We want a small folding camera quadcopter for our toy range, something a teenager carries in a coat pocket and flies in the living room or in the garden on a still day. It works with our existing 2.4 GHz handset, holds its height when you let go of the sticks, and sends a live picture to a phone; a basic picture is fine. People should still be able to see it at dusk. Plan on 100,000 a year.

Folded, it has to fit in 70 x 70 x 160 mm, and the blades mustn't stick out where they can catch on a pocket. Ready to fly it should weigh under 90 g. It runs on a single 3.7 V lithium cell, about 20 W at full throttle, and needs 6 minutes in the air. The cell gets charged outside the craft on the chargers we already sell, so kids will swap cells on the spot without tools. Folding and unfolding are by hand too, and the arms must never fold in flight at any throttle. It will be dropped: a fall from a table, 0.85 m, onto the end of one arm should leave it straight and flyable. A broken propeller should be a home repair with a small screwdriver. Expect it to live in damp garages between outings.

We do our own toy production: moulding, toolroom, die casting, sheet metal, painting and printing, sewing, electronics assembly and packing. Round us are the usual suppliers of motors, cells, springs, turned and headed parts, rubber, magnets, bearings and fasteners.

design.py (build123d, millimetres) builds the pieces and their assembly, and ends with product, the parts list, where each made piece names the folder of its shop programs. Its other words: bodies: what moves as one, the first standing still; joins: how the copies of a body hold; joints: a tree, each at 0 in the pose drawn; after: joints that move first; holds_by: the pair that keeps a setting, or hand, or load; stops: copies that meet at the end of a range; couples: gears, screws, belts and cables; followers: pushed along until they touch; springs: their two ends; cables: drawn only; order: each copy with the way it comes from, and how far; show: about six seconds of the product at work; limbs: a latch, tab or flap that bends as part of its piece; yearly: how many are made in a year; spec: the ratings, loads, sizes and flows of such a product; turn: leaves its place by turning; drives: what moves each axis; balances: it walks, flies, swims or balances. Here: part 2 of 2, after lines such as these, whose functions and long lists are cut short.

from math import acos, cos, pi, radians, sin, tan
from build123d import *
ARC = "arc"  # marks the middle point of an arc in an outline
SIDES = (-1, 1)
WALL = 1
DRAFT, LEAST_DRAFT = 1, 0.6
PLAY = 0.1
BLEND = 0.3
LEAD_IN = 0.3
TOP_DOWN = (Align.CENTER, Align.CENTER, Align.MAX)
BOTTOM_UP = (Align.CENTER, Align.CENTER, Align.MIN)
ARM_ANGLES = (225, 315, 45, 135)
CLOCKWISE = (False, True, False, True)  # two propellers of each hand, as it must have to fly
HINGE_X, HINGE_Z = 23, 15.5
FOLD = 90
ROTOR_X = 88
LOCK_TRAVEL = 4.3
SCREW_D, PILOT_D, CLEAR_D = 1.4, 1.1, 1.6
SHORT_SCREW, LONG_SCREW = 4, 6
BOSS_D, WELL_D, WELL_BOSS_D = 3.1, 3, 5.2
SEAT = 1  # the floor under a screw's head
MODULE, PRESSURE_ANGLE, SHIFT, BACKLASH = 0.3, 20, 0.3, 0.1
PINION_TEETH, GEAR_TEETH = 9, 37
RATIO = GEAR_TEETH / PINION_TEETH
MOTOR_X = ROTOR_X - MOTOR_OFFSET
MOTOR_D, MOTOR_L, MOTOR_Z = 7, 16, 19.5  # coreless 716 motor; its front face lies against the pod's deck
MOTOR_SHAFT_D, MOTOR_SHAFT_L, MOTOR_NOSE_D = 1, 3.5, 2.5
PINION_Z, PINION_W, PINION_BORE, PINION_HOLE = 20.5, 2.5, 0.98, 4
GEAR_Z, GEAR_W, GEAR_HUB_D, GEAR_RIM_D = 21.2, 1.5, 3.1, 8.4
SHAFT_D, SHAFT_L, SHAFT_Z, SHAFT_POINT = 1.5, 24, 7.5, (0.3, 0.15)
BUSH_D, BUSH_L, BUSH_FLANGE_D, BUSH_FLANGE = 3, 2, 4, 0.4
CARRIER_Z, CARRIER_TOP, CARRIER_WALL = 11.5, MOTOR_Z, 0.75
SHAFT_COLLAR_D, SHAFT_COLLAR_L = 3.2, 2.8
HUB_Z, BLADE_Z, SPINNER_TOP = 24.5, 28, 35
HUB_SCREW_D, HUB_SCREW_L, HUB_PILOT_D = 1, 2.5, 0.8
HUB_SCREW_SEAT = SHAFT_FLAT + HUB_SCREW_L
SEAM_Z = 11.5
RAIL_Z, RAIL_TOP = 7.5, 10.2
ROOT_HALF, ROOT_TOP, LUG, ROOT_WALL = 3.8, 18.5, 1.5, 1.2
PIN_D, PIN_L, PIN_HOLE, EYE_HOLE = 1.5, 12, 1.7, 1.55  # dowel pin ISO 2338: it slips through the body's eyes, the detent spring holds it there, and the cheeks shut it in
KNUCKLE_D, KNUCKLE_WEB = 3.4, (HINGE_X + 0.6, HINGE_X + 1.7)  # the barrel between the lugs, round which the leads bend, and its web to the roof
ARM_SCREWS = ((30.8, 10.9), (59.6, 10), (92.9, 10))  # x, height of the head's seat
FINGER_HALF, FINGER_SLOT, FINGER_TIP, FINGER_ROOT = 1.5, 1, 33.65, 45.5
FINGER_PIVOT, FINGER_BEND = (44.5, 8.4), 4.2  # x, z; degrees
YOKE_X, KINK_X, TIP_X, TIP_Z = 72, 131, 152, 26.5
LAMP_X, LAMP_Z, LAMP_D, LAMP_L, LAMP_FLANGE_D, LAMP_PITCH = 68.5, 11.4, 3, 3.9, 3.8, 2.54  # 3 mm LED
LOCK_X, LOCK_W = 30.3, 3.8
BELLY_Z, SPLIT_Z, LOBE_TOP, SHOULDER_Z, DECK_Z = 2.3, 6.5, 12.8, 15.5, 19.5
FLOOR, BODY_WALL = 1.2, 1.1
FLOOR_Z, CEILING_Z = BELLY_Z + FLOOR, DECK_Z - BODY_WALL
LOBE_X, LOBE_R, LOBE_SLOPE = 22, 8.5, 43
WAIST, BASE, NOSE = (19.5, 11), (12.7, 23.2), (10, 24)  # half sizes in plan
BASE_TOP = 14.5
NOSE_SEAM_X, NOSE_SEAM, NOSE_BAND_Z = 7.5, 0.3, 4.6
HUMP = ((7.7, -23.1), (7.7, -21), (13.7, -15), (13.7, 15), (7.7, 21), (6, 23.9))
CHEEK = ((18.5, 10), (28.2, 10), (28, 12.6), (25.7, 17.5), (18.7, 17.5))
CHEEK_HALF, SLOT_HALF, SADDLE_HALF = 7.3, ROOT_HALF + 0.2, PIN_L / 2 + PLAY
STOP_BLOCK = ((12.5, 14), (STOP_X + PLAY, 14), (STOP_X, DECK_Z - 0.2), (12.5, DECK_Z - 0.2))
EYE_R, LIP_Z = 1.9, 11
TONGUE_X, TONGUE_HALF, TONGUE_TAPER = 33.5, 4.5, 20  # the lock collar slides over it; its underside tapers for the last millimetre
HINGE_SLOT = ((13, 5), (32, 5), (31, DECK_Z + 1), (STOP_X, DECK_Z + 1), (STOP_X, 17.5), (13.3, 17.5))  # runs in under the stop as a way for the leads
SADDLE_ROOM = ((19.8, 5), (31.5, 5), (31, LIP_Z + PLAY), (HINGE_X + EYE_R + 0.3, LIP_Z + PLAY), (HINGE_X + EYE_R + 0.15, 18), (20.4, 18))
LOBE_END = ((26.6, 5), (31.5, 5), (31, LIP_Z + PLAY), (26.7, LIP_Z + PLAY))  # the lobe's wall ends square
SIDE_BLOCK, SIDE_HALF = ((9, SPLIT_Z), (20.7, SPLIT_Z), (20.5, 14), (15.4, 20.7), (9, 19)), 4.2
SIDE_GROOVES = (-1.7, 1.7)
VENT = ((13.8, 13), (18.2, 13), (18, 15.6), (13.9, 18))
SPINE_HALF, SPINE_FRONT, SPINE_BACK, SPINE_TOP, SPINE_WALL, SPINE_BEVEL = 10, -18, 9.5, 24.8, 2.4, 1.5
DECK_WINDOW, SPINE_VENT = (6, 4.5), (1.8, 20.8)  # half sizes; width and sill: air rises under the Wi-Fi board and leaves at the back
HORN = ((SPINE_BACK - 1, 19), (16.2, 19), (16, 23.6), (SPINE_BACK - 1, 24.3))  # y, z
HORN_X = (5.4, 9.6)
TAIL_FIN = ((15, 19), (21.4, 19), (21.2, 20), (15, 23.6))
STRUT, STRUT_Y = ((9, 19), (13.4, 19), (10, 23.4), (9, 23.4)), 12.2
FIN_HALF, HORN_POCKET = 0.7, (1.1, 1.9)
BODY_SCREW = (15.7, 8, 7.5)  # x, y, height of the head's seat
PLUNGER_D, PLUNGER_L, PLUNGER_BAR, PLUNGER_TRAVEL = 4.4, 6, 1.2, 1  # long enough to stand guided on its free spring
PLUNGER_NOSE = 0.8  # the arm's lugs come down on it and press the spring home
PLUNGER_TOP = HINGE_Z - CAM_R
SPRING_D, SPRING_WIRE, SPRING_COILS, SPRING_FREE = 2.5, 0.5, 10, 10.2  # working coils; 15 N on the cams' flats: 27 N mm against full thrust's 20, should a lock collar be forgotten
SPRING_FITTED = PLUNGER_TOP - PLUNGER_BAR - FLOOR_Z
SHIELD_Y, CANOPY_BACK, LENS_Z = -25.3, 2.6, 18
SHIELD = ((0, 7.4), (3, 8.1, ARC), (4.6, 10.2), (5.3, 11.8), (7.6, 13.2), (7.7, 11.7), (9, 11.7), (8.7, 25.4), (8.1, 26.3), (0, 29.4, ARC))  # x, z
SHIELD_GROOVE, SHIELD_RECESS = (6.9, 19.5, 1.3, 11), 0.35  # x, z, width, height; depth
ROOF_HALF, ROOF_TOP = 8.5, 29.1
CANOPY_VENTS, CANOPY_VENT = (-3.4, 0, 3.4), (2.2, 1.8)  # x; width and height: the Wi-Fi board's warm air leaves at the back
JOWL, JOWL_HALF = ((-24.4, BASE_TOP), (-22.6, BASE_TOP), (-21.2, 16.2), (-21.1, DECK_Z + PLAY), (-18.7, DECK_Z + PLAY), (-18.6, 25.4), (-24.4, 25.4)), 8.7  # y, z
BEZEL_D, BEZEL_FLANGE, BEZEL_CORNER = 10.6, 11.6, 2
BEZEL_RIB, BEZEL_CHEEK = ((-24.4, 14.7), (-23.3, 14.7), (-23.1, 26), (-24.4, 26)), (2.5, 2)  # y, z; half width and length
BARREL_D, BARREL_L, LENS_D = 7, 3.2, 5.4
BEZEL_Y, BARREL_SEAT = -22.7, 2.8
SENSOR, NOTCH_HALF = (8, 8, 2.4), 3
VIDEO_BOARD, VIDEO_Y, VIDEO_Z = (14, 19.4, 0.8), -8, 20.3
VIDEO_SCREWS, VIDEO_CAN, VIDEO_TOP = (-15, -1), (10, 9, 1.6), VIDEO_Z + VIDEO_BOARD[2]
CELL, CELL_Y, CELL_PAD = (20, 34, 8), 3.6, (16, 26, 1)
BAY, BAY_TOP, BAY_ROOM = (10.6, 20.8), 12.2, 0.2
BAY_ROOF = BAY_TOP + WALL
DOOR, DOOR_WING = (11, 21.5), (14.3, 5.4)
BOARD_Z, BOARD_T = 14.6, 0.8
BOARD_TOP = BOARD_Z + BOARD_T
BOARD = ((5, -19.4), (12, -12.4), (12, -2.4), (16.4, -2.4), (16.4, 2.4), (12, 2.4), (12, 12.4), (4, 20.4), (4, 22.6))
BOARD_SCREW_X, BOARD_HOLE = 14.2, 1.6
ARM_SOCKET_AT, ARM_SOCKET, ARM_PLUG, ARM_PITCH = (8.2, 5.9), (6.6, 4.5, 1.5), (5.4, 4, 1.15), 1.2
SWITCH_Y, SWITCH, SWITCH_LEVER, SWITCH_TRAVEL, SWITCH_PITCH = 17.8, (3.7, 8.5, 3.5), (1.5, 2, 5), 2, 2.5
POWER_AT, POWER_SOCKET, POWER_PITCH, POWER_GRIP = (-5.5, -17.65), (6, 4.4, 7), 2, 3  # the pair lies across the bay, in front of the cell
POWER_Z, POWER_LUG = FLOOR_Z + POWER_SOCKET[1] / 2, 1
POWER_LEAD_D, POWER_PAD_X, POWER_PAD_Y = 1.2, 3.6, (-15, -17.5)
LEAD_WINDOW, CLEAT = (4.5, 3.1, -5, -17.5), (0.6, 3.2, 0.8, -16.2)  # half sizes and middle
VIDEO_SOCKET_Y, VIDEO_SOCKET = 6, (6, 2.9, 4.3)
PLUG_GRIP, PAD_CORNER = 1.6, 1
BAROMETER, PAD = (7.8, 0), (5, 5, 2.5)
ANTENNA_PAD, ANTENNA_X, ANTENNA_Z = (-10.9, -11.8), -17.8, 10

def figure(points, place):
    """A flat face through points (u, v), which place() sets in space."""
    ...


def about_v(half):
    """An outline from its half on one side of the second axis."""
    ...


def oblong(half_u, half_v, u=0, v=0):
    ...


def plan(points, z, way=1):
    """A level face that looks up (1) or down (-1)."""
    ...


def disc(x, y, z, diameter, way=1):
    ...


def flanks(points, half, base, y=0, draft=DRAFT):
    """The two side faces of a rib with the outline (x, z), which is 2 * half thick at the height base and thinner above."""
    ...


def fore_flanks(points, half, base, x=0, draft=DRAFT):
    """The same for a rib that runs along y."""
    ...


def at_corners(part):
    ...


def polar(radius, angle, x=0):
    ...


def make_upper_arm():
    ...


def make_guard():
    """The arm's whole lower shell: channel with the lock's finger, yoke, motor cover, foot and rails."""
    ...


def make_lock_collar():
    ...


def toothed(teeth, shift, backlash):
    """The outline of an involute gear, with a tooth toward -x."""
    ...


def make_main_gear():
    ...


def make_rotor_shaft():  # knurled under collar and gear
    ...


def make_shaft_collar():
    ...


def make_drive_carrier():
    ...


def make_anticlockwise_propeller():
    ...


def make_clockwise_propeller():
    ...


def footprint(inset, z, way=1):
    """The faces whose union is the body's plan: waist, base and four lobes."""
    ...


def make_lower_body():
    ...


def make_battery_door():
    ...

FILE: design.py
def hull(inset):
    """The upper body's skirt, lobes, hump and side blocks; with an inset, the room inside them."""
    foot = SPLIT_Z - inset
    narrowing = lambda z: inset + (z - SPLIT_Z) * tan(radians(DRAFT))
    knee = LOBE_TOP - 0.4 * inset
    with BuildPart() as shape:
        waist, base, *lobes = footprint(narrowing(foot), foot)
        extrude(base, amount=BASE_TOP - inset - foot, taper=DRAFT)
        for face in (waist, *lobes):
            extrude(face, amount=knee - foot, taper=DRAFT)
        waist, _, *lobes = footprint(narrowing(knee), knee)
        for face in (waist, *lobes):
            extrude(face, amount=SHOULDER_Z - inset - knee, taper=LOBE_SLOPE)
        hump = [(x - inset * 0.9, y - inset * (0.9 if abs(y) > 22 else 0.5) * y / abs(y)) for x, y in HUMP]
        extrude(plan(about_v(hump), foot), amount=DECK_Z - inset - foot, taper=DRAFT)
        for s in SIDES:
            (x0, _), (x1, _), (x2, z2), (x3, z3), (x4, z4) = SIDE_BLOCK
            block = ((x0, foot), (x1 - inset, foot), (x2 - inset, z2 - 0.7 * inset), (x3 - 0.6 * inset, z3 - 1.3 * inset), (x4, z4 - inset))
            loft(flanks([(s * x, z) for x, z in block], SIDE_HALF - inset, LOBE_TOP))
    return shape.part


def hinge_room():
    """What the arm's root, the pin and the hinge tower take out of one corner of the upper body."""
    with BuildPart() as room:
        loft(flanks(HINGE_SLOT, SLOT_HALF, CHEEK[-1][1]))
        loft(flanks(SADDLE_ROOM, SADDLE_HALF + PLAY / 2, HINGE_Z))
        loft(flanks(LOBE_END, CHEEK_HALF + PLAY, LIP_Z))
    return room.part


def upper_body_room():
    """All of the upper body's inside, with the openings that reach out from it."""
    with BuildPart() as room:
        add(hull(BODY_WALL))
        add(at_corners(hinge_room()))
        # room for the corners of the battery bay
        extrude(plan(oblong(BAY[0] + BODY_WALL + BAY_ROOM, BASE[1] - BODY_WALL), SPLIT_Z), amount=BASE_TOP - BODY_WALL - SPLIT_Z, taper=DRAFT)
        # the way for the camera lead, under the spine's rear block
        extrude(plan(oblong(SPINE_HALF - SPINE_WALL, (SPINE_BACK - WALL - CANOPY_BACK + 0.6) / 2, 0, (SPINE_BACK - WALL + CANOPY_BACK - 0.6) / 2), DECK_Z - 1.5), amount=SPINE_TOP - WALL - DECK_Z + 1.5, taper=DRAFT)
        for s in SIDES:
            loft(flanks([(s * x, z) for x, z in VENT], SIDE_HALF + 0.3, SHOULDER_Z))
    return room.part


def make_upper_body():
    screw_x, screw_y, seat = BODY_SCREW
    with BuildPart() as body:
        add(hull(0))
        extrude(plan(oblong(*NOSE), SPLIT_Z), amount=BASE_TOP - SPLIT_Z, taper=LEAST_DRAFT)
        for s in SIDES:
            extrude(plan(oblong(NOSE_SEAM, 2 * NOSE_SEAM, s * NOSE_SEAM_X, -NOSE[1]), BASE_TOP, -1), amount=BASE_TOP - SPLIT_Z, taper=LEAST_DRAFT, mode=Mode.SUBTRACT)
        with BuildPart(mode=Mode.PRIVATE) as cheeks:
            loft(flanks(CHEEK, CHEEK_HALF, SHOULDER_Z))
            extrude(disc(LOBE_X, 0, SPLIT_Z, 2 * LOBE_R - 0.2), amount=DECK_Z, taper=DRAFT, mode=Mode.INTERSECT)
            loft(flanks(STOP_BLOCK, SLOT_HALF + WALL, SHOULDER_Z))
        add(at_corners(cheeks.part))
        # spine: two rails beside the canopy, a rear block, and two horns with their struts
        extrude(plan(oblong(SPINE_HALF, (SPINE_BACK - SPINE_FRONT) / 2, 0, (SPINE_BACK + SPINE_FRONT) / 2), DECK_Z - 0.5), amount=SPINE_TOP - DECK_Z + 0.5, taper=3 * DRAFT)
        extrude(plan(oblong(SPINE_HALF - SPINE_WALL, 12, 0, CANOPY_BACK + PLAY - 12), DECK_Z), amount=SPINE_TOP - DECK_Z + 1, taper=-LEAST_DRAFT, mode=Mode.SUBTRACT)
        bevel = ((SPINE_FRONT - 1, SPINE_TOP - SPINE_BEVEL - 1), (SPINE_FRONT + SPINE_BEVEL + 1, SPINE_TOP + 1), (SPINE_FRONT - 1, SPINE_TOP + 1))
        for s in SIDES:
            loft(fore_flanks(bevel, SPINE_WALL / 2, SPINE_TOP, s * (ROOF_HALF + SPINE_WALL / 2)), mode=Mode.SUBTRACT)
            loft(fore_flanks(HORN, (HORN_X[1] - HORN_X[0]) / 2, DECK_Z, s * sum(HORN_X) / 2))
            loft(flanks([(s * x, z) for x, z in STRUT], FIN_HALF, DECK_Z, STRUT_Y))
            loft(fore_flanks(TAIL_FIN, FIN_HALF, DECK_Z, s * (HORN_X[0] + 0.4)))
            extrude(plan(oblong(*HORN_POCKET, s * sum(HORN_X) / 2, STRUT_Y + 0.4), SPINE_TOP, -1), amount=SPINE_TOP - DECK_Z - 1, taper=DRAFT, mode=Mode.SUBTRACT)
            for y in SIDE_GROOVES:
                (x2, z2), (x3, z3) = SIDE_BLOCK[2:4]
                groove = ((x2 - 0.9, z2 + 0.75), (x2 + 0.5, z2 + 0.75), (x3 + 0.6, z3 + 0.5), (x3 + 0.4, z3 - 1))
                loft(flanks([(s * x, z) for x, z in groove], 1, z2, y, -DRAFT), mode=Mode.SUBTRACT)
        add(upper_body_room(), mode=Mode.SUBTRACT)
        for x, y in ((s * screw_x, t * screw_y) for s in SIDES for t in SIDES):  # bosses
            extrude(disc(x, y, SHOULDER_Z - 0.7, BOSS_D, -1), amount=SHOULDER_Z - 0.7 - seat - SEAT, taper=LEAST_DRAFT)
            extrude(disc(x, y, seat + SEAT, PILOT_D), amount=LONG_SCREW - SEAT + 0.6, mode=Mode.SUBTRACT)
        for y in VIDEO_SCREWS:  # stand-offs under the Wi-Fi board
            extrude(disc(0, y, DECK_Z, BOSS_D + 0.8), amount=VIDEO_Z - DECK_Z, taper=5 * DRAFT)
            extrude(disc(0, y, VIDEO_Z, CLEAR_D, -1), amount=2, mode=Mode.SUBTRACT)
        extrude(plan(oblong(*DECK_WINDOW, 0, VIDEO_Y), DECK_Z, -1), amount=BODY_WALL, mode=Mode.SUBTRACT)
        for x in CANOPY_VENTS:
            extrude(plan(oblong(SPINE_VENT[0] / 2, WALL, x, SPINE_BACK - 0.4), SPINE_VENT[1]), amount=SPINE_TOP - SPINE_VENT[1], taper=-DRAFT, mode=Mode.SUBTRACT)
        add(camera_notch(), mode=Mode.SUBTRACT)
        with Locations((0, SWITCH_Y, DECK_Z)):
            Box(SWITCH[0] + 0.6, SWITCH[1] + 0.6, BODY_WALL, align=TOP_DOWN, mode=Mode.SUBTRACT)
    return body.part


def camera_notch():
    """The notch for the bezel's flange and the camera, under the canopy."""
    with BuildPart() as notch:
        extrude(plan(oblong(BEZEL_FLANGE / 2 + 0.2, NOTCH_HALF, 0, JOWL[4][0] - NOTCH_HALF), LENS_Z - BEZEL_FLANGE / 2 - PLAY), amount=9, taper=-LEAST_DRAFT)
    return notch.part


def roof_section(y, inset, foot=SPINE_TOP):
    """The canopy's barrel, which is a little smaller toward the tail."""
    shrink = inset + (y - SHIELD_Y) * tan(radians(DRAFT))
    return figure(about_v(((ROOF_HALF - shrink, foot), (ROOF_HALF - shrink - 0.1, SPINE_TOP + 0.9 - inset * 0.5), (0, ROOF_TOP - shrink * 0.9, ARC))), lambda x, z: (x, y, z))


def canopy_room(wall):
    with BuildPart() as room:
        loft([roof_section(y, wall, SPINE_TOP - 1) for y in (-NOSE[1] - 0.5, CANOPY_BACK - wall)])
        loft(fore_flanks(((-25, BASE_TOP - 1), (-18, BASE_TOP - 1), (-18.3, SPINE_TOP), (-25, SPINE_TOP)), JOWL_HALF - wall, BASE_TOP))
    return room.part


def canopy_vents():
    width, height = CANOPY_VENT
    with BuildPart() as vents:
        for x in CANOPY_VENTS:
            extrude(plan(oblong(width / 2, BODY_WALL, x, CANOPY_BACK - 0.4), SPINE_TOP), amount=height, taper=2 * DRAFT)
    return vents.part


def make_canopy():
    back = lambda z: -NOSE[1] - PLAY + (z - SHIELD[0][1]) * tan(radians(LEAST_DRAFT))
    x, z, width, height = SHIELD_GROOVE
    with BuildPart() as canopy:
        loft([roof_section(y, 0) for y in (SHIELD_Y + 0.6, CANOPY_BACK)])
        loft(fore_flanks(JOWL, JOWL_HALF, BASE_TOP))
        add([canopy_room(BODY_WALL), canopy_vents()], mode=Mode.SUBTRACT)
        loft([figure(about_v(SHIELD), place) for place in (lambda x, z: (x, SHIELD_Y, z), lambda x, z: (x, back(z), z))])
        fillet(canopy.faces().sort_by(Axis.Y)[0].edges(), BLEND)
        with BuildSketch(Plane.XZ.offset(-SHIELD_Y)):
            with Locations(*[(s * x, z) for s in SIDES]):
                SlotOverall(height, width, rotation=90)
        extrude(amount=-SHIELD_RECESS, mode=Mode.SUBTRACT)
        with Locations(Location((0, SHIELD_Y, LENS_Z), (90, 0, 0))):
            Cylinder((BEZEL_D + PLAY) / 2, 3, mode=Mode.SUBTRACT)
        for s in SIDES:  # the bezel's square flange lies between two ribs
            loft(fore_flanks(BEZEL_RIB, WALL, LENS_Z + BEZEL_FLANGE / 2, s * ((BEZEL_FLANGE + PLAY) / 2 + WALL), -LEAST_DRAFT))
        for y in VIDEO_SCREWS:  # bosses
            extrude(disc(0, y, ROOF_TOP - 1, BOSS_D + 0.3, -1), amount=ROOF_TOP - 1 - VIDEO_TOP, taper=LEAST_DRAFT)
            extrude(disc(0, y, VIDEO_TOP, PILOT_D), amount=LONG_SCREW + 0.4, mode=Mode.SUBTRACT)
    return canopy.part


def make_lens_bezel():
    """Along +z from the flange's back: a ball's cap with two steps round the lens, and behind it two cheeks for the camera's square block."""
    r, bore = BEZEL_D / 2, (BARREL_D + PLAY) / 2
    profile = ((bore, 0), (r, 0), (r, 2.6), (r - 0.55, 3.5, ARC), (3.6, 4.2), (3.3, 4.2), (3.2, 3.7), (LENS_D / 2 + 0.1, 3.7), (LENS_D / 2 + 0.1, BARREL_SEAT), (bore, BARREL_SEAT))
    gap, (half, length) = (SENSOR[0] + PLAY) / 2, BEZEL_CHEEK
    cheek = ((gap, 0), (gap, LEAD_IN - length), (gap + LEAD_IN, -length), (gap + WALL, -length), (gap + WALL, 0))
    with BuildPart() as bezel:
        with BuildSketch():
            RectangleRounded(BEZEL_FLANGE, BEZEL_FLANGE, BEZEL_CORNER)
            Circle(bore, mode=Mode.SUBTRACT)
        extrude(amount=FLOOR)
        revolve(figure(profile, lambda x, z: (x, 0, z)), Axis.Z)
        for s in SIDES:
            loft(flanks([(s * x, z) for x, z in cheek], half, 0, draft=-DRAFT))
    return bezel.part


def make_detent_plunger():
    with BuildPart() as plunger:
        with Locations((PLUNGER_NOSE / 2, 0)):
            Box(PLUNGER_D + PLUNGER_NOSE, 2 * ROOT_HALF, PLUNGER_BAR, align=TOP_DOWN)
        chamfer(plunger.edges().filter_by(Axis.Y).group_by(Axis.Z)[-1], LEAD_IN)
        extrude(disc(0, 0, -PLUNGER_BAR, PLUNGER_D, -1), amount=PLUNGER_L, taper=LEAST_DRAFT)
        extrude(disc(0, 0, -PLUNGER_BAR - PLUNGER_L, SPRING_D + 0.3), amount=PLUNGER_L, taper=LEAST_DRAFT, mode=Mode.SUBTRACT)
    return plunger.part


def make_detent_spring():
    with BuildPart() as spring:
        Cylinder(SPRING_D / 2, SPRING_FITTED, align=BOTTOM_UP)
        Cylinder(SPRING_D / 2 - SPRING_WIRE, SPRING_FITTED, align=BOTTOM_UP, mode=Mode.SUBTRACT)
    return spring.part


def make_flight_board():
    with BuildPart() as board:
        extrude(plan(about_v(BOARD), 0), amount=BOARD_T)
        with GridLocations(2 * BOARD_SCREW_X, 0, 2, 1):
            Hole(BOARD_HOLE / 2)
    return board.part


def make_barometer_pad():
    with BuildPart() as pad:
        with BuildSketch():
            RectangleRounded(*PAD[:2], PAD_CORNER)
        extrude(amount=PAD[2])
    return pad.part


def make_cell_pad():
    with BuildPart() as pad:
        with BuildSketch():
            RectangleRounded(*CELL_PAD[:2], PAD_CORNER)
        extrude(amount=CELL_PAD[2])
    return pad.part


# ---------------------------------------------------------------- bought parts


def tapping_screw(d, length):
    head, height = 1.9 * d, 0.83 * d
    with BuildPart() as screw:
        revolve(figure(((0, -length), (0.1 * d, -length), (d / 2, 0.8 * d - length), (d / 2, 0), (head / 2, 0), (head / 2, height / 2), (0.45 * head, 0.8 * height, ARC), (0.35 * head, height), (0, height)), lambda x, z: (x, 0, z)), Axis.Z)
        with Locations((0, 0, height)), PolarLocations(0, 2, angular_range=180):
            Box(1.1 * d, 0.25 * d, height / 2, align=TOP_DOWN, mode=Mode.SUBTRACT)
    return screw.part


def make_short_screw():
    return tapping_screw(SCREW_D, SHORT_SCREW)


def make_long_screw():
    return tapping_screw(SCREW_D, LONG_SCREW)


def make_hub_screw():
    return tapping_screw(HUB_SCREW_D, HUB_SCREW_L)


def make_hinge_pin():
    with BuildPart() as pin:
        Cylinder(PIN_D / 2, PIN_L, align=BOTTOM_UP)
        chamfer(pin.edges().filter_by(GeomType.CIRCLE), 0.15)
    return pin.part


def make_bush():
    with BuildPart() as bush:
        Cylinder(BUSH_D / 2, BUSH_L, align=TOP_DOWN)
        chamfer(bush.edges().group_by(Axis.Z)[0], 0.15)
        Cylinder(BUSH_FLANGE_D / 2, BUSH_FLANGE, align=BOTTOM_UP)
        Hole((SHAFT_D + 0.04) / 2)
    return bush.part


def make_motor_can():
    with BuildPart() as can:
        Cylinder(MOTOR_D / 2, MOTOR_L, align=TOP_DOWN)
        fillet(can.edges().group_by(Axis.Z)[-1], 0.3)
        Cylinder(MOTOR_NOSE_D / 2, 0.5, align=BOTTOM_UP)
        with Locations((0, 0, -MOTOR_L)):
            Cylinder(MOTOR_D / 2 - 0.5, 0.8, mode=Mode.SUBTRACT)  # the brush cap lies inside the rim
        with Locations((0, 0, 0.5)):
            Cylinder(MOTOR_SHAFT_D / 2 + 0.03, MOTOR_L - 1.5, align=TOP_DOWN, mode=Mode.SUBTRACT)
    return can.part


def make_motor_shaft():
    with BuildPart() as shaft:
        with Locations((0, 0, MOTOR_SHAFT_L)):
            Cylinder(MOTOR_SHAFT_D / 2, MOTOR_SHAFT_L + MOTOR_L - 3, align=TOP_DOWN)
        chamfer(shaft.edges().group_by(Axis.Z)[-1], 0.1)
    return shaft.part


def make_pinion():
    with BuildPart() as pinion:
        extrude(toothed(PINION_TEETH, SHIFT, 0), amount=PINION_W)
        Cylinder(PINION_BORE / 2, PINION_W, align=BOTTOM_UP, mode=Mode.SUBTRACT)
        Cone(0.6, 0.4, 0.3, align=BOTTOM_UP, mode=Mode.SUBTRACT)
    return pinion.part


def make_lamp():
    with BuildPart() as lamp:
        Cylinder(LAMP_D / 2, LAMP_L, align=TOP_DOWN)
        fillet(lamp.edges().group_by(Axis.Z)[0], LAMP_D / 2 - 0.1)
        Cylinder(LAMP_FLANGE_D / 2, 1, align=BOTTOM_UP)
        with Locations((0, 0, 1)), GridLocations(0, LAMP_PITCH, 1, 2):
            Box(0.5, 0.5, 1, align=BOTTOM_UP)
    return lamp.part


def make_camera():
    with BuildPart() as camera:
        Cylinder(BARREL_D / 2, BARREL_L, align=TOP_DOWN)
        chamfer(camera.edges().group_by(Axis.Z)[-1], 0.3)
        with Locations((0, 0, -BARREL_L)):
            Box(*SENSOR, align=TOP_DOWN)
    return camera.part


def make_camera_lens():
    with BuildPart() as lens:
        revolve(figure(((0, 0), (LENS_D / 2, 0), (LENS_D / 2, 0.5), (LENS_D / 4, 0.95, ARC), (0, 1.1)), lambda x, z: (x, 0, z)), Axis.Z)
    return lens.part


def make_video_board():
    with BuildPart() as board:
        Box(*VIDEO_BOARD, align=BOTTOM_UP)
        with Locations(*[(0, y - VIDEO_Y) for y in VIDEO_SCREWS]):
            Hole(CLEAR_D / 2)
        with Locations((0, 0, VIDEO_BOARD[2])):
            Box(*VIDEO_CAN, align=BOTTOM_UP)  # screening can over the encoder and the radio
    return board.part


def make_battery():
    with BuildPart() as cell:
        Box(*CELL, align=BOTTOM_UP)
        fillet(cell.edges().filter_by(Axis.Y), 1.8)
        chamfer(cell.faces().filter_by(Axis.Y).edges(), 0.4)
    return cell.part


def socket(size, pitch, poles):
    """An upright keyed header that stands on z = 0."""
    x, y, z = size
    with BuildPart() as header:
        Box(x, y, z, align=BOTTOM_UP)
        with Locations((0, 0, z)):
            Box(x - 1, y - 1, z - 1.2, align=TOP_DOWN, mode=Mode.SUBTRACT)
            with Locations((0, y / 2)):
                Box(1.2, 1.2, z - 1.2, align=TOP_DOWN, mode=Mode.SUBTRACT)
        with Locations((0, 0, 1.2)), GridLocations(pitch, 0, poles, 1):
            Cylinder(pitch / 5, z - 2, align=BOTTOM_UP)
    return header.part


def plug(size, pitch, poles, grip):
    """The plug as it sits in that header."""
    x, y, z = size
    with BuildPart() as housing:
        with Locations((0, 0, 1.2)):
            Box(x - 1.06, y - 1.06, z - 1.2, align=BOTTOM_UP)
            with Locations((0, y / 2 - 0.4)):
                Box(1.1, 0.7, z - 1.2, align=BOTTOM_UP)
            with GridLocations(pitch, 0, poles, 1):
                Cylinder(pitch / 5, z - 1.8, align=BOTTOM_UP, mode=Mode.SUBTRACT)
        with Locations((0, 0, z)):
            Box(x, y - 1.06, grip, align=BOTTOM_UP)
    return housing.part


def make_battery_socket():
    return socket(POWER_SOCKET, POWER_PITCH, 2)


def make_battery_plug():
    return plug(POWER_SOCKET, POWER_PITCH, 2, POWER_GRIP)


def make_camera_socket():
    return socket(VIDEO_SOCKET, 1, 4)


def make_camera_plug():
    return plug(VIDEO_SOCKET, 1, 4, PLUG_GRIP)


def arm_plug_body(gap):
    """A flat plug that is pressed in from above, with a key on each side; its leads leave toward +y."""
    x, y, z = ARM_PLUG
    with BuildPart() as housing:
        with Locations((0, (ARM_SOCKET[1] - y) / 2, ARM_SOCKET[2] - z)):
            Box(x + gap, y + gap, z, align=BOTTOM_UP)
            with Locations((0, -y / 4)):
                Box(x + 0.6 + gap, 1 + gap, z, align=BOTTOM_UP)
    return housing.part


def make_arm_socket():
    with BuildPart() as header:
        Box(*ARM_SOCKET, align=BOTTOM_UP)
        add(arm_plug_body(0.04), mode=Mode.SUBTRACT)
    return header.part


def make_arm_plug():
    return arm_plug_body(0)


def make_switch_body():
    with BuildPart() as body:
        Box(*SWITCH, align=BOTTOM_UP)
        with Locations((0, 0, SWITCH[2])):
            Box(SWITCH_LEVER[0] + 0.2, SWITCH_LEVER[1] + SWITCH_TRAVEL, 1, align=TOP_DOWN, mode=Mode.SUBTRACT)
    return body.part


def make_switch_lever():
    with BuildPart() as lever:
        with Locations((0, SWITCH_TRAVEL / 2, SWITCH[2] - 0.95)):
            Box(*SWITCH_LEVER[:2], SWITCH_LEVER[2] + 0.95, align=BOTTOM_UP)
    return lever.part


ARMS = [Rot(0, 0, angle) for angle in ARM_ANGLES]
ROTORS = [arm * Pos(ROTOR_X, 0, HUB_Z) * Rot(0, 0, 180 * (angle > 180)) for arm, angle in zip(ARMS, ARM_ANGLES)]
CORNERS = [(round(2 ** 0.5 * cos(radians(angle))), round(2 ** 0.5 * sin(radians(angle)))) for angle in ARM_ANGLES]
ARM_SOCKETS = [Pos(sx * ARM_SOCKET_AT[0], sy * ARM_SOCKET_AT[1], BOARD_TOP) * Rot(0, 0, 180 * (sy < 0)) for sx, sy in CORNERS]
UPWARD = Rot(180, 0, 0)  # a screw that is driven from below
FORWARD = Rot(90, 0, 0)

if __name__ == "__main__":
    upper_arm, guard, lock_collar, arm_socket, arm_plug = make_upper_arm(), make_guard(), make_lock_collar(), make_arm_socket(), make_arm_plug()
    carrier, bush, can, motor_shaft, pinion = make_drive_carrier(), make_bush(), make_motor_can(), make_motor_shaft(), make_pinion()
    gear, shaft, shaft_collar, lamp = make_main_gear(), make_rotor_shaft(), make_shaft_collar(), make_lamp()
    anticlockwise, clockwise = make_anticlockwise_propeller(), make_clockwise_propeller()
    pin, plunger, spring = make_hinge_pin(), make_detent_plunger(), make_detent_spring()
    short_screw, long_screw, hub_screw = make_short_screw(), make_long_screw(), make_hub_screw()
    camera_at, video_at, switch_at = Pos(0, BEZEL_Y - BARREL_SEAT, LENS_Z) * FORWARD, Pos(0, VIDEO_SOCKET_Y, BOARD_TOP), Pos(0, SWITCH_Y, BOARD_TOP)
    power_at = Pos(*POWER_AT, POWER_Z) * Rot(0, 90, 0) * Rot(0, 0, 90)
    assembly = Compound(children=[
        Location() * make_lower_body(),  # Lower body-1
        Location() * make_upper_body(),  # Upper body-1
        Location() * make_canopy(),  # Canopy-1
        Location() * make_battery_door(),  # Battery door-1
        Pos(0, BEZEL_Y, LENS_Z) * FORWARD * make_lens_bezel(),  # Lens bezel-1
        camera_at * make_camera(),  # Camera-1
        camera_at * make_camera_lens(),  # Camera lens-1
        Pos(0, VIDEO_Y, VIDEO_Z) * make_video_board(),  # Video board-1
        Pos(0, 0, BOARD_Z) * make_flight_board(),  # Flight board-1
        Pos(*BAROMETER, CEILING_Z - PAD[2]) * make_barometer_pad(),  # Barometer pad-1
        switch_at * make_switch_body(),  # Switch body-1
        switch_at * make_switch_lever(),  # Switch lever-1
        power_at * make_battery_socket(),  # Battery socket-1
        power_at * make_battery_plug(),  # Battery plug-1
        video_at * make_camera_socket(),  # Camera socket-1
        video_at * make_camera_plug(),  # Camera plug-1
        Pos(0, CELL_Y, FLOOR_Z) * make_battery(),  # Battery-1
        Pos(0, CELL_Y, BAY_TOP - CELL_PAD[2]) * make_cell_pad(),  # Cell pad-1
        *[at * arm_socket for at in ARM_SOCKETS],  # Arm socket
        *[at * arm_plug for at in ARM_SOCKETS],  # Arm plug
        *[arm * upper_arm for arm in ARMS],  # Upper arm
        *[arm * guard for arm in ARMS],  # Guard
        *[arm * lock_collar for arm in ARMS],  # Lock collar
        *[arm * Pos(HINGE_X, PIN_L / 2, HINGE_Z) * FORWARD * pin for arm in ARMS],  # Hinge pin
        *[arm * Pos(HINGE_X, 0, PLUNGER_TOP) * plunger for arm in ARMS],  # Detent plunger
        *[arm * Pos(HINGE_X, 0, FLOOR_Z) * spring for arm in ARMS],  # Detent spring
        *[arm * Pos(ROTOR_X, 0, CARRIER_Z) * carrier for arm in ARMS],  # Drive carrier
        *[arm * at * bush for arm in ARMS for at in (Pos(ROTOR_X, 0, CARRIER_TOP), Pos(ROTOR_X, 0, CARRIER_Z) * UPWARD)],  # Bush
        *[arm * Pos(MOTOR_X, 0, MOTOR_Z) * can for arm in ARMS],  # Motor can
        *[arm * Pos(MOTOR_X, 0, MOTOR_Z) * motor_shaft for arm in ARMS],  # Motor shaft
        *[arm * Pos(MOTOR_X, 0, PINION_Z) * pinion for arm in ARMS],  # Pinion
        *[arm * Pos(ROTOR_X, 0, GEAR_Z) * gear for arm in ARMS],  # Main gear
        *[rotor * Pos(0, 0, SHAFT_Z - HUB_Z) * shaft for rotor in ROTORS],  # Rotor shaft
        *[arm * Pos(ROTOR_X, 0, CARRIER_Z - BUSH_FLANGE - PLAY - SHAFT_COLLAR_L) * shaft_collar for arm in ARMS],  # Shaft collar
        *[rotor * anticlockwise for rotor, way in zip(ROTORS, CLOCKWISE) if not way],  # Anticlockwise propeller
        *[rotor * clockwise for rotor, way in zip(ROTORS, CLOCKWISE) if way],  # Clockwise propeller
        *[rotor * Pos(HUB_SCREW_SEAT, 0, BLADE_Z - HUB_Z) * Rot(0, 90, 0) * hub_screw for rotor in ROTORS],  # Hub screw

        *[arm * Pos(LAMP_X, 0, LAMP_Z) * lamp for arm in ARMS],  # Lamp
        *[arm * Pos(x, 0, seat) * UPWARD * short_screw for arm in ARMS for x, seat in ARM_SCREWS],  # Short screw
        *[Pos(s * BOARD_SCREW_X, 0, BOARD_TOP) * short_screw for s in SIDES],  # Short screw
        *[Pos(s * BODY_SCREW[0], t * BODY_SCREW[1], BODY_SCREW[2]) * UPWARD * long_screw for s in SIDES for t in SIDES],  # Long screw
        *[Pos(0, y, CEILING_Z) * UPWARD * long_screw for y in VIDEO_SCREWS],  # Long screw
    ])


# ---------------------------------------------------------------- product


def on_arm(k, x, y, z):
    """A point or a direction of arm k, in the product's frame."""
    turn = radians(ARM_ANGLES[k - 1])
    return [x * cos(turn) - y * sin(turn), x * sin(turn) + y * cos(turn), z]


def propeller_of(k):
    way = CLOCKWISE[k - 1]
    return f"{'Clockwise' if way else 'Anticlockwise'} propeller-{CLOCKWISE[:k].count(way)}"


def arm_wire(k, side, motor):
    """One lead from its plug through a slack bow over the board, under the knuckle's barrel and along the arm, past the two screw bosses."""
    sx, sy = CORNERS[k - 1]
    hand, out, up = sx * sy, (1, 0, 0), (0, 0, 1)
    mouth = ARM_SOCKET_AT[0], ARM_SOCKET_AT[1] + ARM_SOCKET[1] / 2
    pole = side * ARM_PITCH * (1.5 if motor else 0.5)
    bow = [["body", [sx * mouth[0] - sy * pole, sy * mouth[1], BOARD_TOP + 0.9], [0, sy, 0]]]
    for x, y, heading, slope, *lanes in LEAD_BOW:
        lane, z = lanes[not motor]
        along, across = polar(1, hand * heading)
        bow.append(["body", on_arm(k, x - side * lane * across, hand * y + side * lane * along, z), on_arm(k, along, across, slope)])
    y, z = side * (1.5 if motor else 0.6), 12.7 if motor else 13.45
    bow.append(["body", on_arm(k, HINGE_X - 0.1, y, UNDER_KNUCKLE), on_arm(k, *out)])
    channel = (((HINGE_X + 0.6, y, UNDER_KNUCKLE), out), *(((x, side * 1.9, z), out) for x, _ in ARM_SCREWS[:2]))
    if motor:
        rear, beside = MOTOR_Z - MOTOR_L + 0.4, side * (MOTOR_D / 2 + 0.7)
        end = (((LAMP_X - 3, side * 1.9, z), out), ((LAMP_X + 0.5, side * 1.9, z + 0.1), out), ((74.6, side * 2, 11.4), (1, side * 0.2, -0.5)), ((78, side * 3.7, 9.3), (1, side * 0.45, -0.7)),
               ((MOTOR_X - 1, beside, rear), (0, 0, -1)), ((MOTOR_X - 1, beside - side * 1.9, rear - 1.9), (0, -side, 0)), ((MOTOR_X - 1, beside - side * 3.8, rear), up))
    else:
        end = (((LAMP_X - 3, side * 1.6, z), (1, -side * 0.1, 0)), ((LAMP_X, side * LAMP_PITCH / 2, LAMP_Z + 1.9), (1, 0, -0.2)))
    colours = (("black", "white") if CLOCKWISE[k - 1] else ("blue", "red")) if motor else ("black", "yellow")  # minus, plus; a motor turns against its propeller
    return {"d": 0.6 if motor else 0.5, "finish": f"{colours[side < 0]} plastic", "through": [*bow, *([f"arm {k}", on_arm(k, *at), on_arm(k, *way)] for at, way in channel + end)]}


def body_wire(d, colour, *points):
    return {"d": d, "finish": f"{colour} plastic", "through": [["body", list(at), list(way)] for at, way in points]}


def battery_leads(side, pad_y, colour):
    """One pole: the flying lead from the board through the cleat to the socket, which it lets 3 mm out of the bay, and the cell's lead to its plug."""
    (x, y), bend, back = POWER_AT, 3.7, (-1, 0, 0)
    y, under_board, face = y + side * POWER_PITCH / 2, (BAY_ROOF + BOARD_Z) / 2, CELL_Y - CELL[1] / 2
    flying = body_wire(POWER_LEAD_D, colour, ((POWER_PAD_X, pad_y, BOARD_Z - POWER_LEAD_D / 2), back), ((CLEAT[2] - CLEAT[0], pad_y, under_board), back),
                       ((x, y, POWER_Z + 2 * bend), back), ((x - bend, y, POWER_Z + bend), BELOW), ((x, y, POWER_Z), (1, 0, 0)))
    x += POWER_SOCKET[2] + POWER_GRIP
    turn = [((x + 3.8, face, POWER_Z + 2), (0, 1, 0.6))] if side > 0 else [((x + 3.9, y + 2.8, POWER_Z + 2.8), (0, 1, 1)), ((x + 2.7, face, POWER_Z + 4.8), (-1.2, 1, 0.7))]
    return flying, body_wire(POWER_LEAD_D, colour, ((x, y, POWER_Z), (1, 0, 0)), *turn)


def put(what, way=None, travel=30):
    return {"put": [what] if isinstance(what, str) else what, **({"from": list(way), "travel": travel} if way else {})}


def arm_steps(k):
    return [
        {"group": f"drive {k}", "steps": [put(f"Drive carrier-{k}"), put(f"Bush-{2 * k - 1}", ABOVE, 5), put(f"Bush-{2 * k}", BELOW, 5),
                                          put([f"Motor can-{k}", f"Motor shaft-{k}", f"Pinion-{k}"], BELOW, 20)]},
        {"group": f"spindle {k}", "steps": [put(f"Rotor shaft-{k}"), put(f"Main gear-{k}", ABOVE, 15)]},
        {"group": f"guard {k}", "steps": [put(f"Guard-{k}"), put(f"Lamp-{k}", ABOVE, 10)]},
        {"group": f"arm {k}", "steps": [
            put(f"Upper arm-{k}"), put(f"@drive {k}", BELOW, 20), put(f"@spindle {k}", ABOVE, 20), put(f"Shaft collar-{k}", BELOW, 10),
            put(f"@guard {k}", BELOW), put([f"Short screw-{3 * k - n}" for n in range(3)], BELOW, 12),
            {**put(f"Lock collar-{k}"), "path": [[0, 0, 0.45], on_arm(k, -16, 0, 0)]}]},  # it clicks down behind the knuckle's ribs
        put(f"Detent spring-{k}", ABOVE, 15), put(f"Detent plunger-{k}", ABOVE, 12),
        # the arm comes down on the plunger's nose and slides in over the tongue; the pin then holds it against the spring
        {**put(f"@arm {k}"), "path": [on_arm(k, TONGUE_X - LOCK_X + 0.2, 0, 0), [0, 0, 20]]}, put(f"Hinge pin-{k}", on_arm(k, 0, 1, 0), 14), put(f"Arm plug-{k}", ABOVE, 5)]


def each_arm(**moves):
    return {f"{name} {k}": -value if name == "rotor" and CLOCKWISE[k - 1] else value for name, value in moves.items() for k in FOUR}


def made(name, material, finish, **more):
    return {name: {"folder": name.lower().replace(" ", "_"), "material": material, "finish": finish, **more}}


def bought(name, what, material, finish, grams):
    return {name: {"bought": what, "material": material, "finish": finish, "grams": grams}}


FOUR = (1, 2, 3, 4)
ABOVE, BELOW = (0, 0, 1), (0, 0, -1)
UNDER_KNUCKLE = HINGE_Z - KNUCKLE_D / 2 - 0.35
LEAD_BOW = (  # x and y on the arm, heading, slope, and the lane and height of the motor's and of the lamp's leads; the fold takes 3.2 mm of its slack
    (12.2, 3.5, 90, 0, (1, 16.3), (0.4, 16.6)), (15.3, 5.9, 0, 0, (0.3, 16.1), (0.3, 17)), (17.8, 3.4, -90, 0, (0.3, 16.3), (0.3, 17.1)), (19.7, -0.1, 0, -1.2, (1, 14.5), (1, 15.8)))
BLACK, GREY = "#1e1e20 plastic", "#6a696b paint"
# The motor's maker presses the pinion on before the brush cap goes in, while the shaft's rear end can still be backed.
MOTOR = "coreless motor 7 x 16, shaft 1 x 3.5, 3.7 V, 55000 rpm, 1.3 A, supplied with its brass pinion of 9 teeth, module 0.3, 2.5 wide"
CAMERA = "camera module 0.3 MP with lens and ribbon, 3.7 V"
SLIDE_SWITCH = "slide switch SPDT, 8.5 x 3.7, 2 mm travel, lever 5, 0.5 A, pins trimmed"
POWER_PLUG = "wire-to-wire battery connector, 2 poles, 2 mm pitch, keyed, solid pins, 9 A"
MOTOR_PLUG = "flat wire-to-board connector, 4 poles, 1.2 mm pitch, keyed, mates from above, 2 A"
VIDEO_PLUG = "wire-to-board connector, 4 poles, 1 mm pitch, keyed, 1 A"
MOTOR_LIMIT = 2  # A: the controller holds each motor to this by its shunt
MOTOR_RATED, MOTOR_PEAK, MOTOR_RPM, MESH_EFFICIENCY = 0.0008, 0.00125, 39000, 0.85  # N m at 1.3 A and at the limit; speed at 1.3 A

product = {
    "name": "Folding camera quadcopter",
    "yearly": 100000,
    "pieces": {
        **made("Lower body", "ABS", BLACK), **made("Upper body", "ABS", BLACK), **made("Battery door", "ABS", BLACK),
        **made("Canopy", "ABS", GREY), **made("Lens bezel", "ABS", BLACK),
        **made("Upper arm", "polycarbonate (PC)", GREY), **made("Guard", "polycarbonate (PC)", BLACK), **made("Lock collar", "polycarbonate (PC)", GREY),
        **made("Anticlockwise propeller", "PP", "#2c2c2e plastic"), **made("Clockwise propeller", "PP", "#2c2c2e plastic"),
        **made("Drive carrier", "acetal (POM)", "white plastic"), **made("Main gear", "acetal (POM)", "#3a3a3c plastic"),
        **made("Rotor shaft", "stainless steel 304", "stainless steel"), **made("Shaft collar", "acetal (POM)", "white plastic"),
        **made("Detent plunger", "acetal (POM)", BLACK), **made("Detent spring", "stainless spring steel 302", "stainless steel"),
        **made("Flight board", "FR4", "black plastic"), **made("Barometer pad", "foam", "black foam"), **made("Cell pad", "foam", "black foam"),
        **bought("Motor can", MOTOR, "steel, nickel plated", "nickel", 2.5), **bought("Motor shaft", MOTOR, "stainless steel", "steel", 0.1),
        **bought("Pinion", MOTOR, "brass", "brass", 0.1),
        **bought("Bush", "flanged sintered bush 1.5 x 3 x 2, flange 4 x 0.4", "sintered bronze", "bronze", 0.1),
        **bought("Lamp", "LED 3 mm, 2 V 10 mA, leads trimmed", "epoxy", "clear", 0.08),
        **bought("Camera", CAMERA, "plastic", "black plastic", 0.5), **bought("Camera lens", CAMERA, "glass", "#27408b plastic", 0.05),
        **bought("Video board", "Wi-Fi video transmitter module 2.4 GHz with serial link, 3.7 V 0.9 W", "FR4", "green plastic", 1.8),
        **bought("Battery", "lithium polymer battery 3.7 V 400 mAh 25 C, pouch 8 x 20 x 34, with protection board (trips at 10 A) and thermistor", "cell in aluminium foil", "aluminium", 11),
        **bought("Battery socket", POWER_PLUG, "PA66", "white plastic", 0.2), **bought("Battery plug", POWER_PLUG, "PA66", "white plastic", 0.2),
        **bought("Arm socket", MOTOR_PLUG, "LCP", "black plastic", 0.04), **bought("Arm plug", MOTOR_PLUG, "PBT", "white plastic", 0.04),
        **bought("Camera socket", VIDEO_PLUG, "PA66", "white plastic", 0.08), **bought("Camera plug", VIDEO_PLUG, "PA66", "white plastic", 0.05),
        **bought("Switch body", SLIDE_SWITCH, "zinc steel", "zinc steel", 0.24), **bought("Switch lever", SLIDE_SWITCH, "pom", "black plastic", 0.04),
        "Hinge pin": {"bought": f"ISO2338 {PIN_D}x{PIN_L}"},
        "Short screw": {"bought": f"TAPPING {SCREW_D}x{SHORT_SCREW}"},
        "Long screw": {"bought": f"TAPPING {SCREW_D}x{LONG_SCREW}"},
        "Hub screw": {"bought": f"TAPPING {HUB_SCREW_D}x{HUB_SCREW_L}"},
    },
    "bodies": {
        "body": ["Lower body-1"],
        "switch": ["Switch lever-1"],
        **{f"arm {k}": [*(f"{name}-{k}" for name in ("Upper arm", "Guard", "Drive carrier", "Motor can", "Lamp")),
                        f"Bush-{2 * k - 1}", f"Bush-{2 * k}", *(f"Short screw-{3 * k - n}" for n in range(3))] for k in FOUR},
        **{f"collar {k}": [f"Lock collar-{k}"] for k in FOUR},
        **{f"plunger {k}": [f"Detent plunger-{k}"] for k in FOUR},
        **{f"propeller {k}": [propeller_of(k), *(f"{name}-{k}" for name in ("Rotor shaft", "Main gear", "Shaft collar", "Hub screw"))] for k in FOUR},
        **{f"armature {k}": [f"Motor shaft-{k}", f"Pinion-{k}"] for k in FOUR},
    },
    "joins": [
        ["Lens bezel-1", "Canopy-1", "glue"], ["Camera-1", "Lens bezel-1", "glue"],
        ["Camera lens-1", "Camera-1", "glue"],  # the lens comes fixed in the bought module
        ["Cell pad-1", "Lower body-1", "glue"], ["Barometer pad-1", "Upper body-1", "glue"],  # self-adhesive foam
        *([f"Lamp-{k}", f"Guard-{k}", "glue"] for k in FOUR),
        *([copy, "Flight board-1", "solder"] for copy in ("Switch body-1", "Camera socket-1", *(f"Arm socket-{k}" for k in FOUR))),
        ["Battery door-1", "Lower body-1", "snap"],
        *([a, b, "press"] for k in FOUR for a, b in (
            (f"Bush-{2 * k - 1}", f"Drive carrier-{k}"), (f"Bush-{2 * k}", f"Drive carrier-{k}"), (f"Motor can-{k}", f"Drive carrier-{k}"),
            (f"Pinion-{k}", f"Motor shaft-{k}"), (f"Main gear-{k}", f"Rotor shaft-{k}"), (f"Shaft collar-{k}", f"Rotor shaft-{k}"))),
    ],
    "joints": [
        *(joint for k in FOUR for joint in (
            {"name": f"fold {k}", "type": "hinge", "on": "body", "moves": f"arm {k}", "at": on_arm(k, HINGE_X, 0, HINGE_Z), "axis": on_arm(k, 0, -1, 0), "range": [0, FOLD],
             "after": {f"lock {k}": LOCK_TRAVEL, f"rotor {k}": 90}, "holds_by": [f"Detent plunger-{k}", f"Upper arm-{k}"]},
            {"name": f"lock {k}", "type": "slide", "on": f"arm {k}", "moves": f"collar {k}", "at": on_arm(k, LOCK_X, 0, SEAM_Z), "axis": on_arm(k, 1, 0, 0), "range": [0, LOCK_TRAVEL],
             "holds_by": [f"Guard-{k}", f"Lock collar-{k}"]},
            {"name": f"detent {k}", "type": "slide", "on": "body", "moves": f"plunger {k}", "at": on_arm(k, HINGE_X, 0, PLUNGER_TOP), "axis": BELOW, "range": [0, PLUNGER_TRAVEL]},
            {"name": f"rotor {k}", "type": "hinge", "on": f"arm {k}", "moves": f"propeller {k}", "at": on_arm(k, ROTOR_X, 0, GEAR_Z), "axis": ABOVE},
            {"name": f"motor {k}", "type": "hinge", "on": f"arm {k}", "moves": f"armature {k}", "at": on_arm(k, MOTOR_X, 0, MOTOR_Z), "axis": ABOVE})),
        {"name": "power", "type": "slide", "on": "body", "moves": "switch", "at": [0, SWITCH_Y, BOARD_TOP + SWITCH[2]], "axis": [0, -1, 0], "range": [0, SWITCH_TRAVEL],
         "holds_by": ["Switch lever-1", "Switch body-1"]},
    ],
    "limbs": [{"name": f"finger {k}", "of": f"Guard-{k}", "box": [[FINGER_TIP - 0.2, -FINGER_HALF - 0.3, 4], [FINGER_PIVOT[0], FINGER_HALF + 0.3, 9.4]],
               "at": on_arm(k, FINGER_PIVOT[0], 0, FINGER_PIVOT[1]), "axis": on_arm(k, 0, 1, 0), "range": [0, FINGER_BEND]} for k in FOUR],
    "followers": [*({"joint": f"detent {k}", "between": [f"Detent plunger-{k}", f"Upper arm-{k}"], "toward": -1} for k in FOUR),
                  *({"joint": f"finger {k}", "between": [f"finger {k}", f"Lock collar-{k}"], "toward": -1} for k in FOUR)],
    "springs": [{"copy": f"Detent spring-{k}", "from": ["body", on_arm(k, HINGE_X, 0, FLOOR_Z)], "to": [f"plunger {k}", on_arm(k, HINGE_X, 0, FLOOR_Z + SPRING_FITTED)]} for k in FOUR],
    "stops": [stop for k in FOUR for stop in (
        {"joint": f"fold {k}", "at": 0, "between": [f"Guard-{k}", "Lower body-1"]}, {"joint": f"fold {k}", "at": FOLD, "between": [f"Upper arm-{k}", "Upper body-1"]},
        {"joint": f"lock {k}", "at": 0, "between": [f"Lock collar-{k}", "Lower body-1"]}, {"joint": f"lock {k}", "at": LOCK_TRAVEL, "between": [f"Lock collar-{k}", f"Upper arm-{k}"]})],
    "couples": [{"follows": f"motor {k}", "drive": f"rotor {k}", "ratio": -RATIO, "between": [f"Pinion-{k}", f"Main gear-{k}"]} for k in FOUR],
    "drives": [{"joint": f"rotor {k}", "by": [f"Motor can-{k}", f"Motor shaft-{k}"], "rated": MOTOR_RATED * RATIO * MESH_EFFICIENCY, "peak": MOTOR_PEAK * RATIO * MESH_EFFICIENCY,
                "speed": 6 * MOTOR_RPM / RATIO, "brake": False} for k in FOUR],
    "balances": True,
    # Rails:
    #   VBAT, 3.7 V from the cell (10 A at 25 C) through the battery plug (9 A), not through the switch: four motors at 1.3 A each at full power (0.86 A in hover, 2 A at the limit)
    #     and four lamps at 8 mA; 8.3 A at most, with VSW.
    #   VSW, 3.7 V behind the slide switch (0.5 A), 0.28 A in all: the regulator, and the Wi-Fi board with the camera.
    #   +3V0 from the regulator U5 (0.25 A): controller, gyro, barometer and receiver, 30 mA.
    # Motors 1 to 4: low-side MOSFETs Q1 to Q4 (5 A) with freewheel diodes, by the outer poles of the arm sockets J3 to J6 (2 A). The controller reads each one's 25 milliohm shunt,
    #   shortens the pulses at 2 A, and stops all four if one stays at that limit for 0.3 s: a blocked propeller.
    # Lamps 1 to 4: MOSFET Q5 and a resistor each, by the inner poles.
    # Camera: its ribbon to the Wi-Fi board, and from there the four-core lead to J2, whose serial line puts that board on standby after a minute on the ground.
    # Gyro and barometer lie on the board's I2C bus.
    # Stop: the transmitter's stop key, or the switch, which takes the gate drive away; pull-downs then hold all motors off.
    "cables": [
        *(arm_wire(k, side, motor) for k in FOUR for side in SIDES for motor in (True, False)),
        *battery_leads(1, POWER_PAD_Y[0], "red"), *battery_leads(-1, POWER_PAD_Y[1], "black"),
        # the four-core lead lies in a loop under the canopy, so that the upper body lifts far enough to reach its plug
        body_wire(1, "grey", ((-6.3, 1, VIDEO_TOP + 0.5), (0, -1, 0)), ((-6.3, -13, 21.8), (0, -1, 0)), ((-4.4, -16.2, 24.3), (0.6, 0, 0.8)), ((-2.5, -13, 26.8), (0, 1, 0)),
                  ((-2.5, 0, 23.6), (0.1, 1, -0.2)), ((-1, VIDEO_SOCKET_Y - 0.3, BOARD_TOP + VIDEO_SOCKET[2] + PLUG_GRIP - 0.6), (0, 0.5, -1))),
        body_wire(0.2, "orange", ((0, -20.6, LENS_Z + SENSOR[1] / 2), ABOVE), ((0, -19.4, 23.1), (0, 1, 0)), ((0, -17.4, VIDEO_TOP), (0, 0.4, -1))),
        # quarter-wave antennas, each with one free end: the receiver's runs clear of the board along the left wall, the Wi-Fi board's under the canopy's roof on the right
        body_wire(0.6, "white", ((*ANTENNA_PAD, BOARD_Z - 0.3), (-1, 0.3, -0.2)), ((-BODY_SCREW[0], -10.2, ANTENNA_Z + 1), (-1, 0.1, -0.5)),
                  *(((ANTENNA_X, s * BODY_SCREW[1], ANTENNA_Z), (0, 1, 0)) for s in SIDES), ((-BODY_SCREW[0], 10.2, ANTENNA_Z), (1, 0, 0))),
        body_wire(0.6, "black", ((4, 0.6, VIDEO_TOP), ABOVE), ((4, -3, 25.9), (0, -1, 0)), ((4, -20, 26.2), (0, -1, 0)), ((1, -22.8, 27), (-1, 0, 0))),
    ],
    "order": [
        put("Lower body-1"), put("Cell pad-1", BELOW, 15),
        {"group": "board", "steps": [put("Flight board-1"), put(["Switch body-1", "Switch lever-1"], ABOVE, 10), put(["Camera socket-1", *(f"Arm socket-{k}" for k in FOUR)], ABOVE, 10)]},
        put("@board", ABOVE, 20), put(["Short screw-13", "Short screw-14"], ABOVE, 10),
        *(step for k in FOUR for step in arm_steps(k)),
        put("Camera plug-1", ABOVE, 10),
        {"group": "eye", "steps": [put("Lens bezel-1"), put(["Camera-1", "Camera lens-1"], (0, 1, 0), 8)]},
        {"group": "nose", "steps": [put("Canopy-1"), {**put("@eye"), "path": [[0, 3.05, 0], [0, 0, -18]]}, put("Video board-1", BELOW, 12)]},
        {"group": "top", "steps": [put("Upper body-1"), put("Barometer pad-1", BELOW, 15), put("@nose", ABOVE, 25), put(["Long screw-5", "Long screw-6"], BELOW, 20)]},
        put("@top", ABOVE), put([f"Long screw-{k}" for k in FOUR], BELOW, 15),
        {"group": "connector", "steps": [put("Battery socket-1"), put("Battery plug-1", (1, 0, 0), 8)]}, put("@connector", BELOW, 10), put("Battery-1", BELOW, 12),
        {**put("Battery door-1", (0.9, 0, -0.45), 10), "turn": {"at": [-DOOR_WING[0], 0, BELLY_Z + FLOOR / 2], "axis": [0, 1, 0], "angle": 20}},
        *(step for k in FOUR for step in (put(propeller_of(k), ABOVE, 12), put(f"Hub screw-{k}", on_arm(k, -1 if ARM_ANGLES[k - 1] > 180 else 1, 0, 0), 5))),
    ],
    "show": [
        {"light": True, "move": each_arm(rotor=1530), "seconds": 2.4, "steady": True},
        {"move": each_arm(lock=LOCK_TRAVEL), "seconds": 0.4},
        {"move": each_arm(fold=FOLD), "seconds": 1.4},
        {"move": each_arm(fold=0), "seconds": 1.2},
        {"move": each_arm(lock=0), "seconds": 0.4},
        {"move": each_arm(rotor=2160), "seconds": 1, "steady": True},
    ],
    "spec": {
        "size": [225, 225, 33],
        "grams": 84,
        "volts": 3.7, "watts": 20, "run_hours": 0.1,
        # a fall from 0.85 m onto one guard: the craft spins away, so 8 g of it act there, at 4.1 m/s on 0.56 N/mm; that short peak is stated as a steady load
        "loads": [{"on": "Guard-1", "newtons": 8.7, "way": ABOVE, "at": on_arm(1, KINK_X, 0, RAIL_Z)}],
    },
}
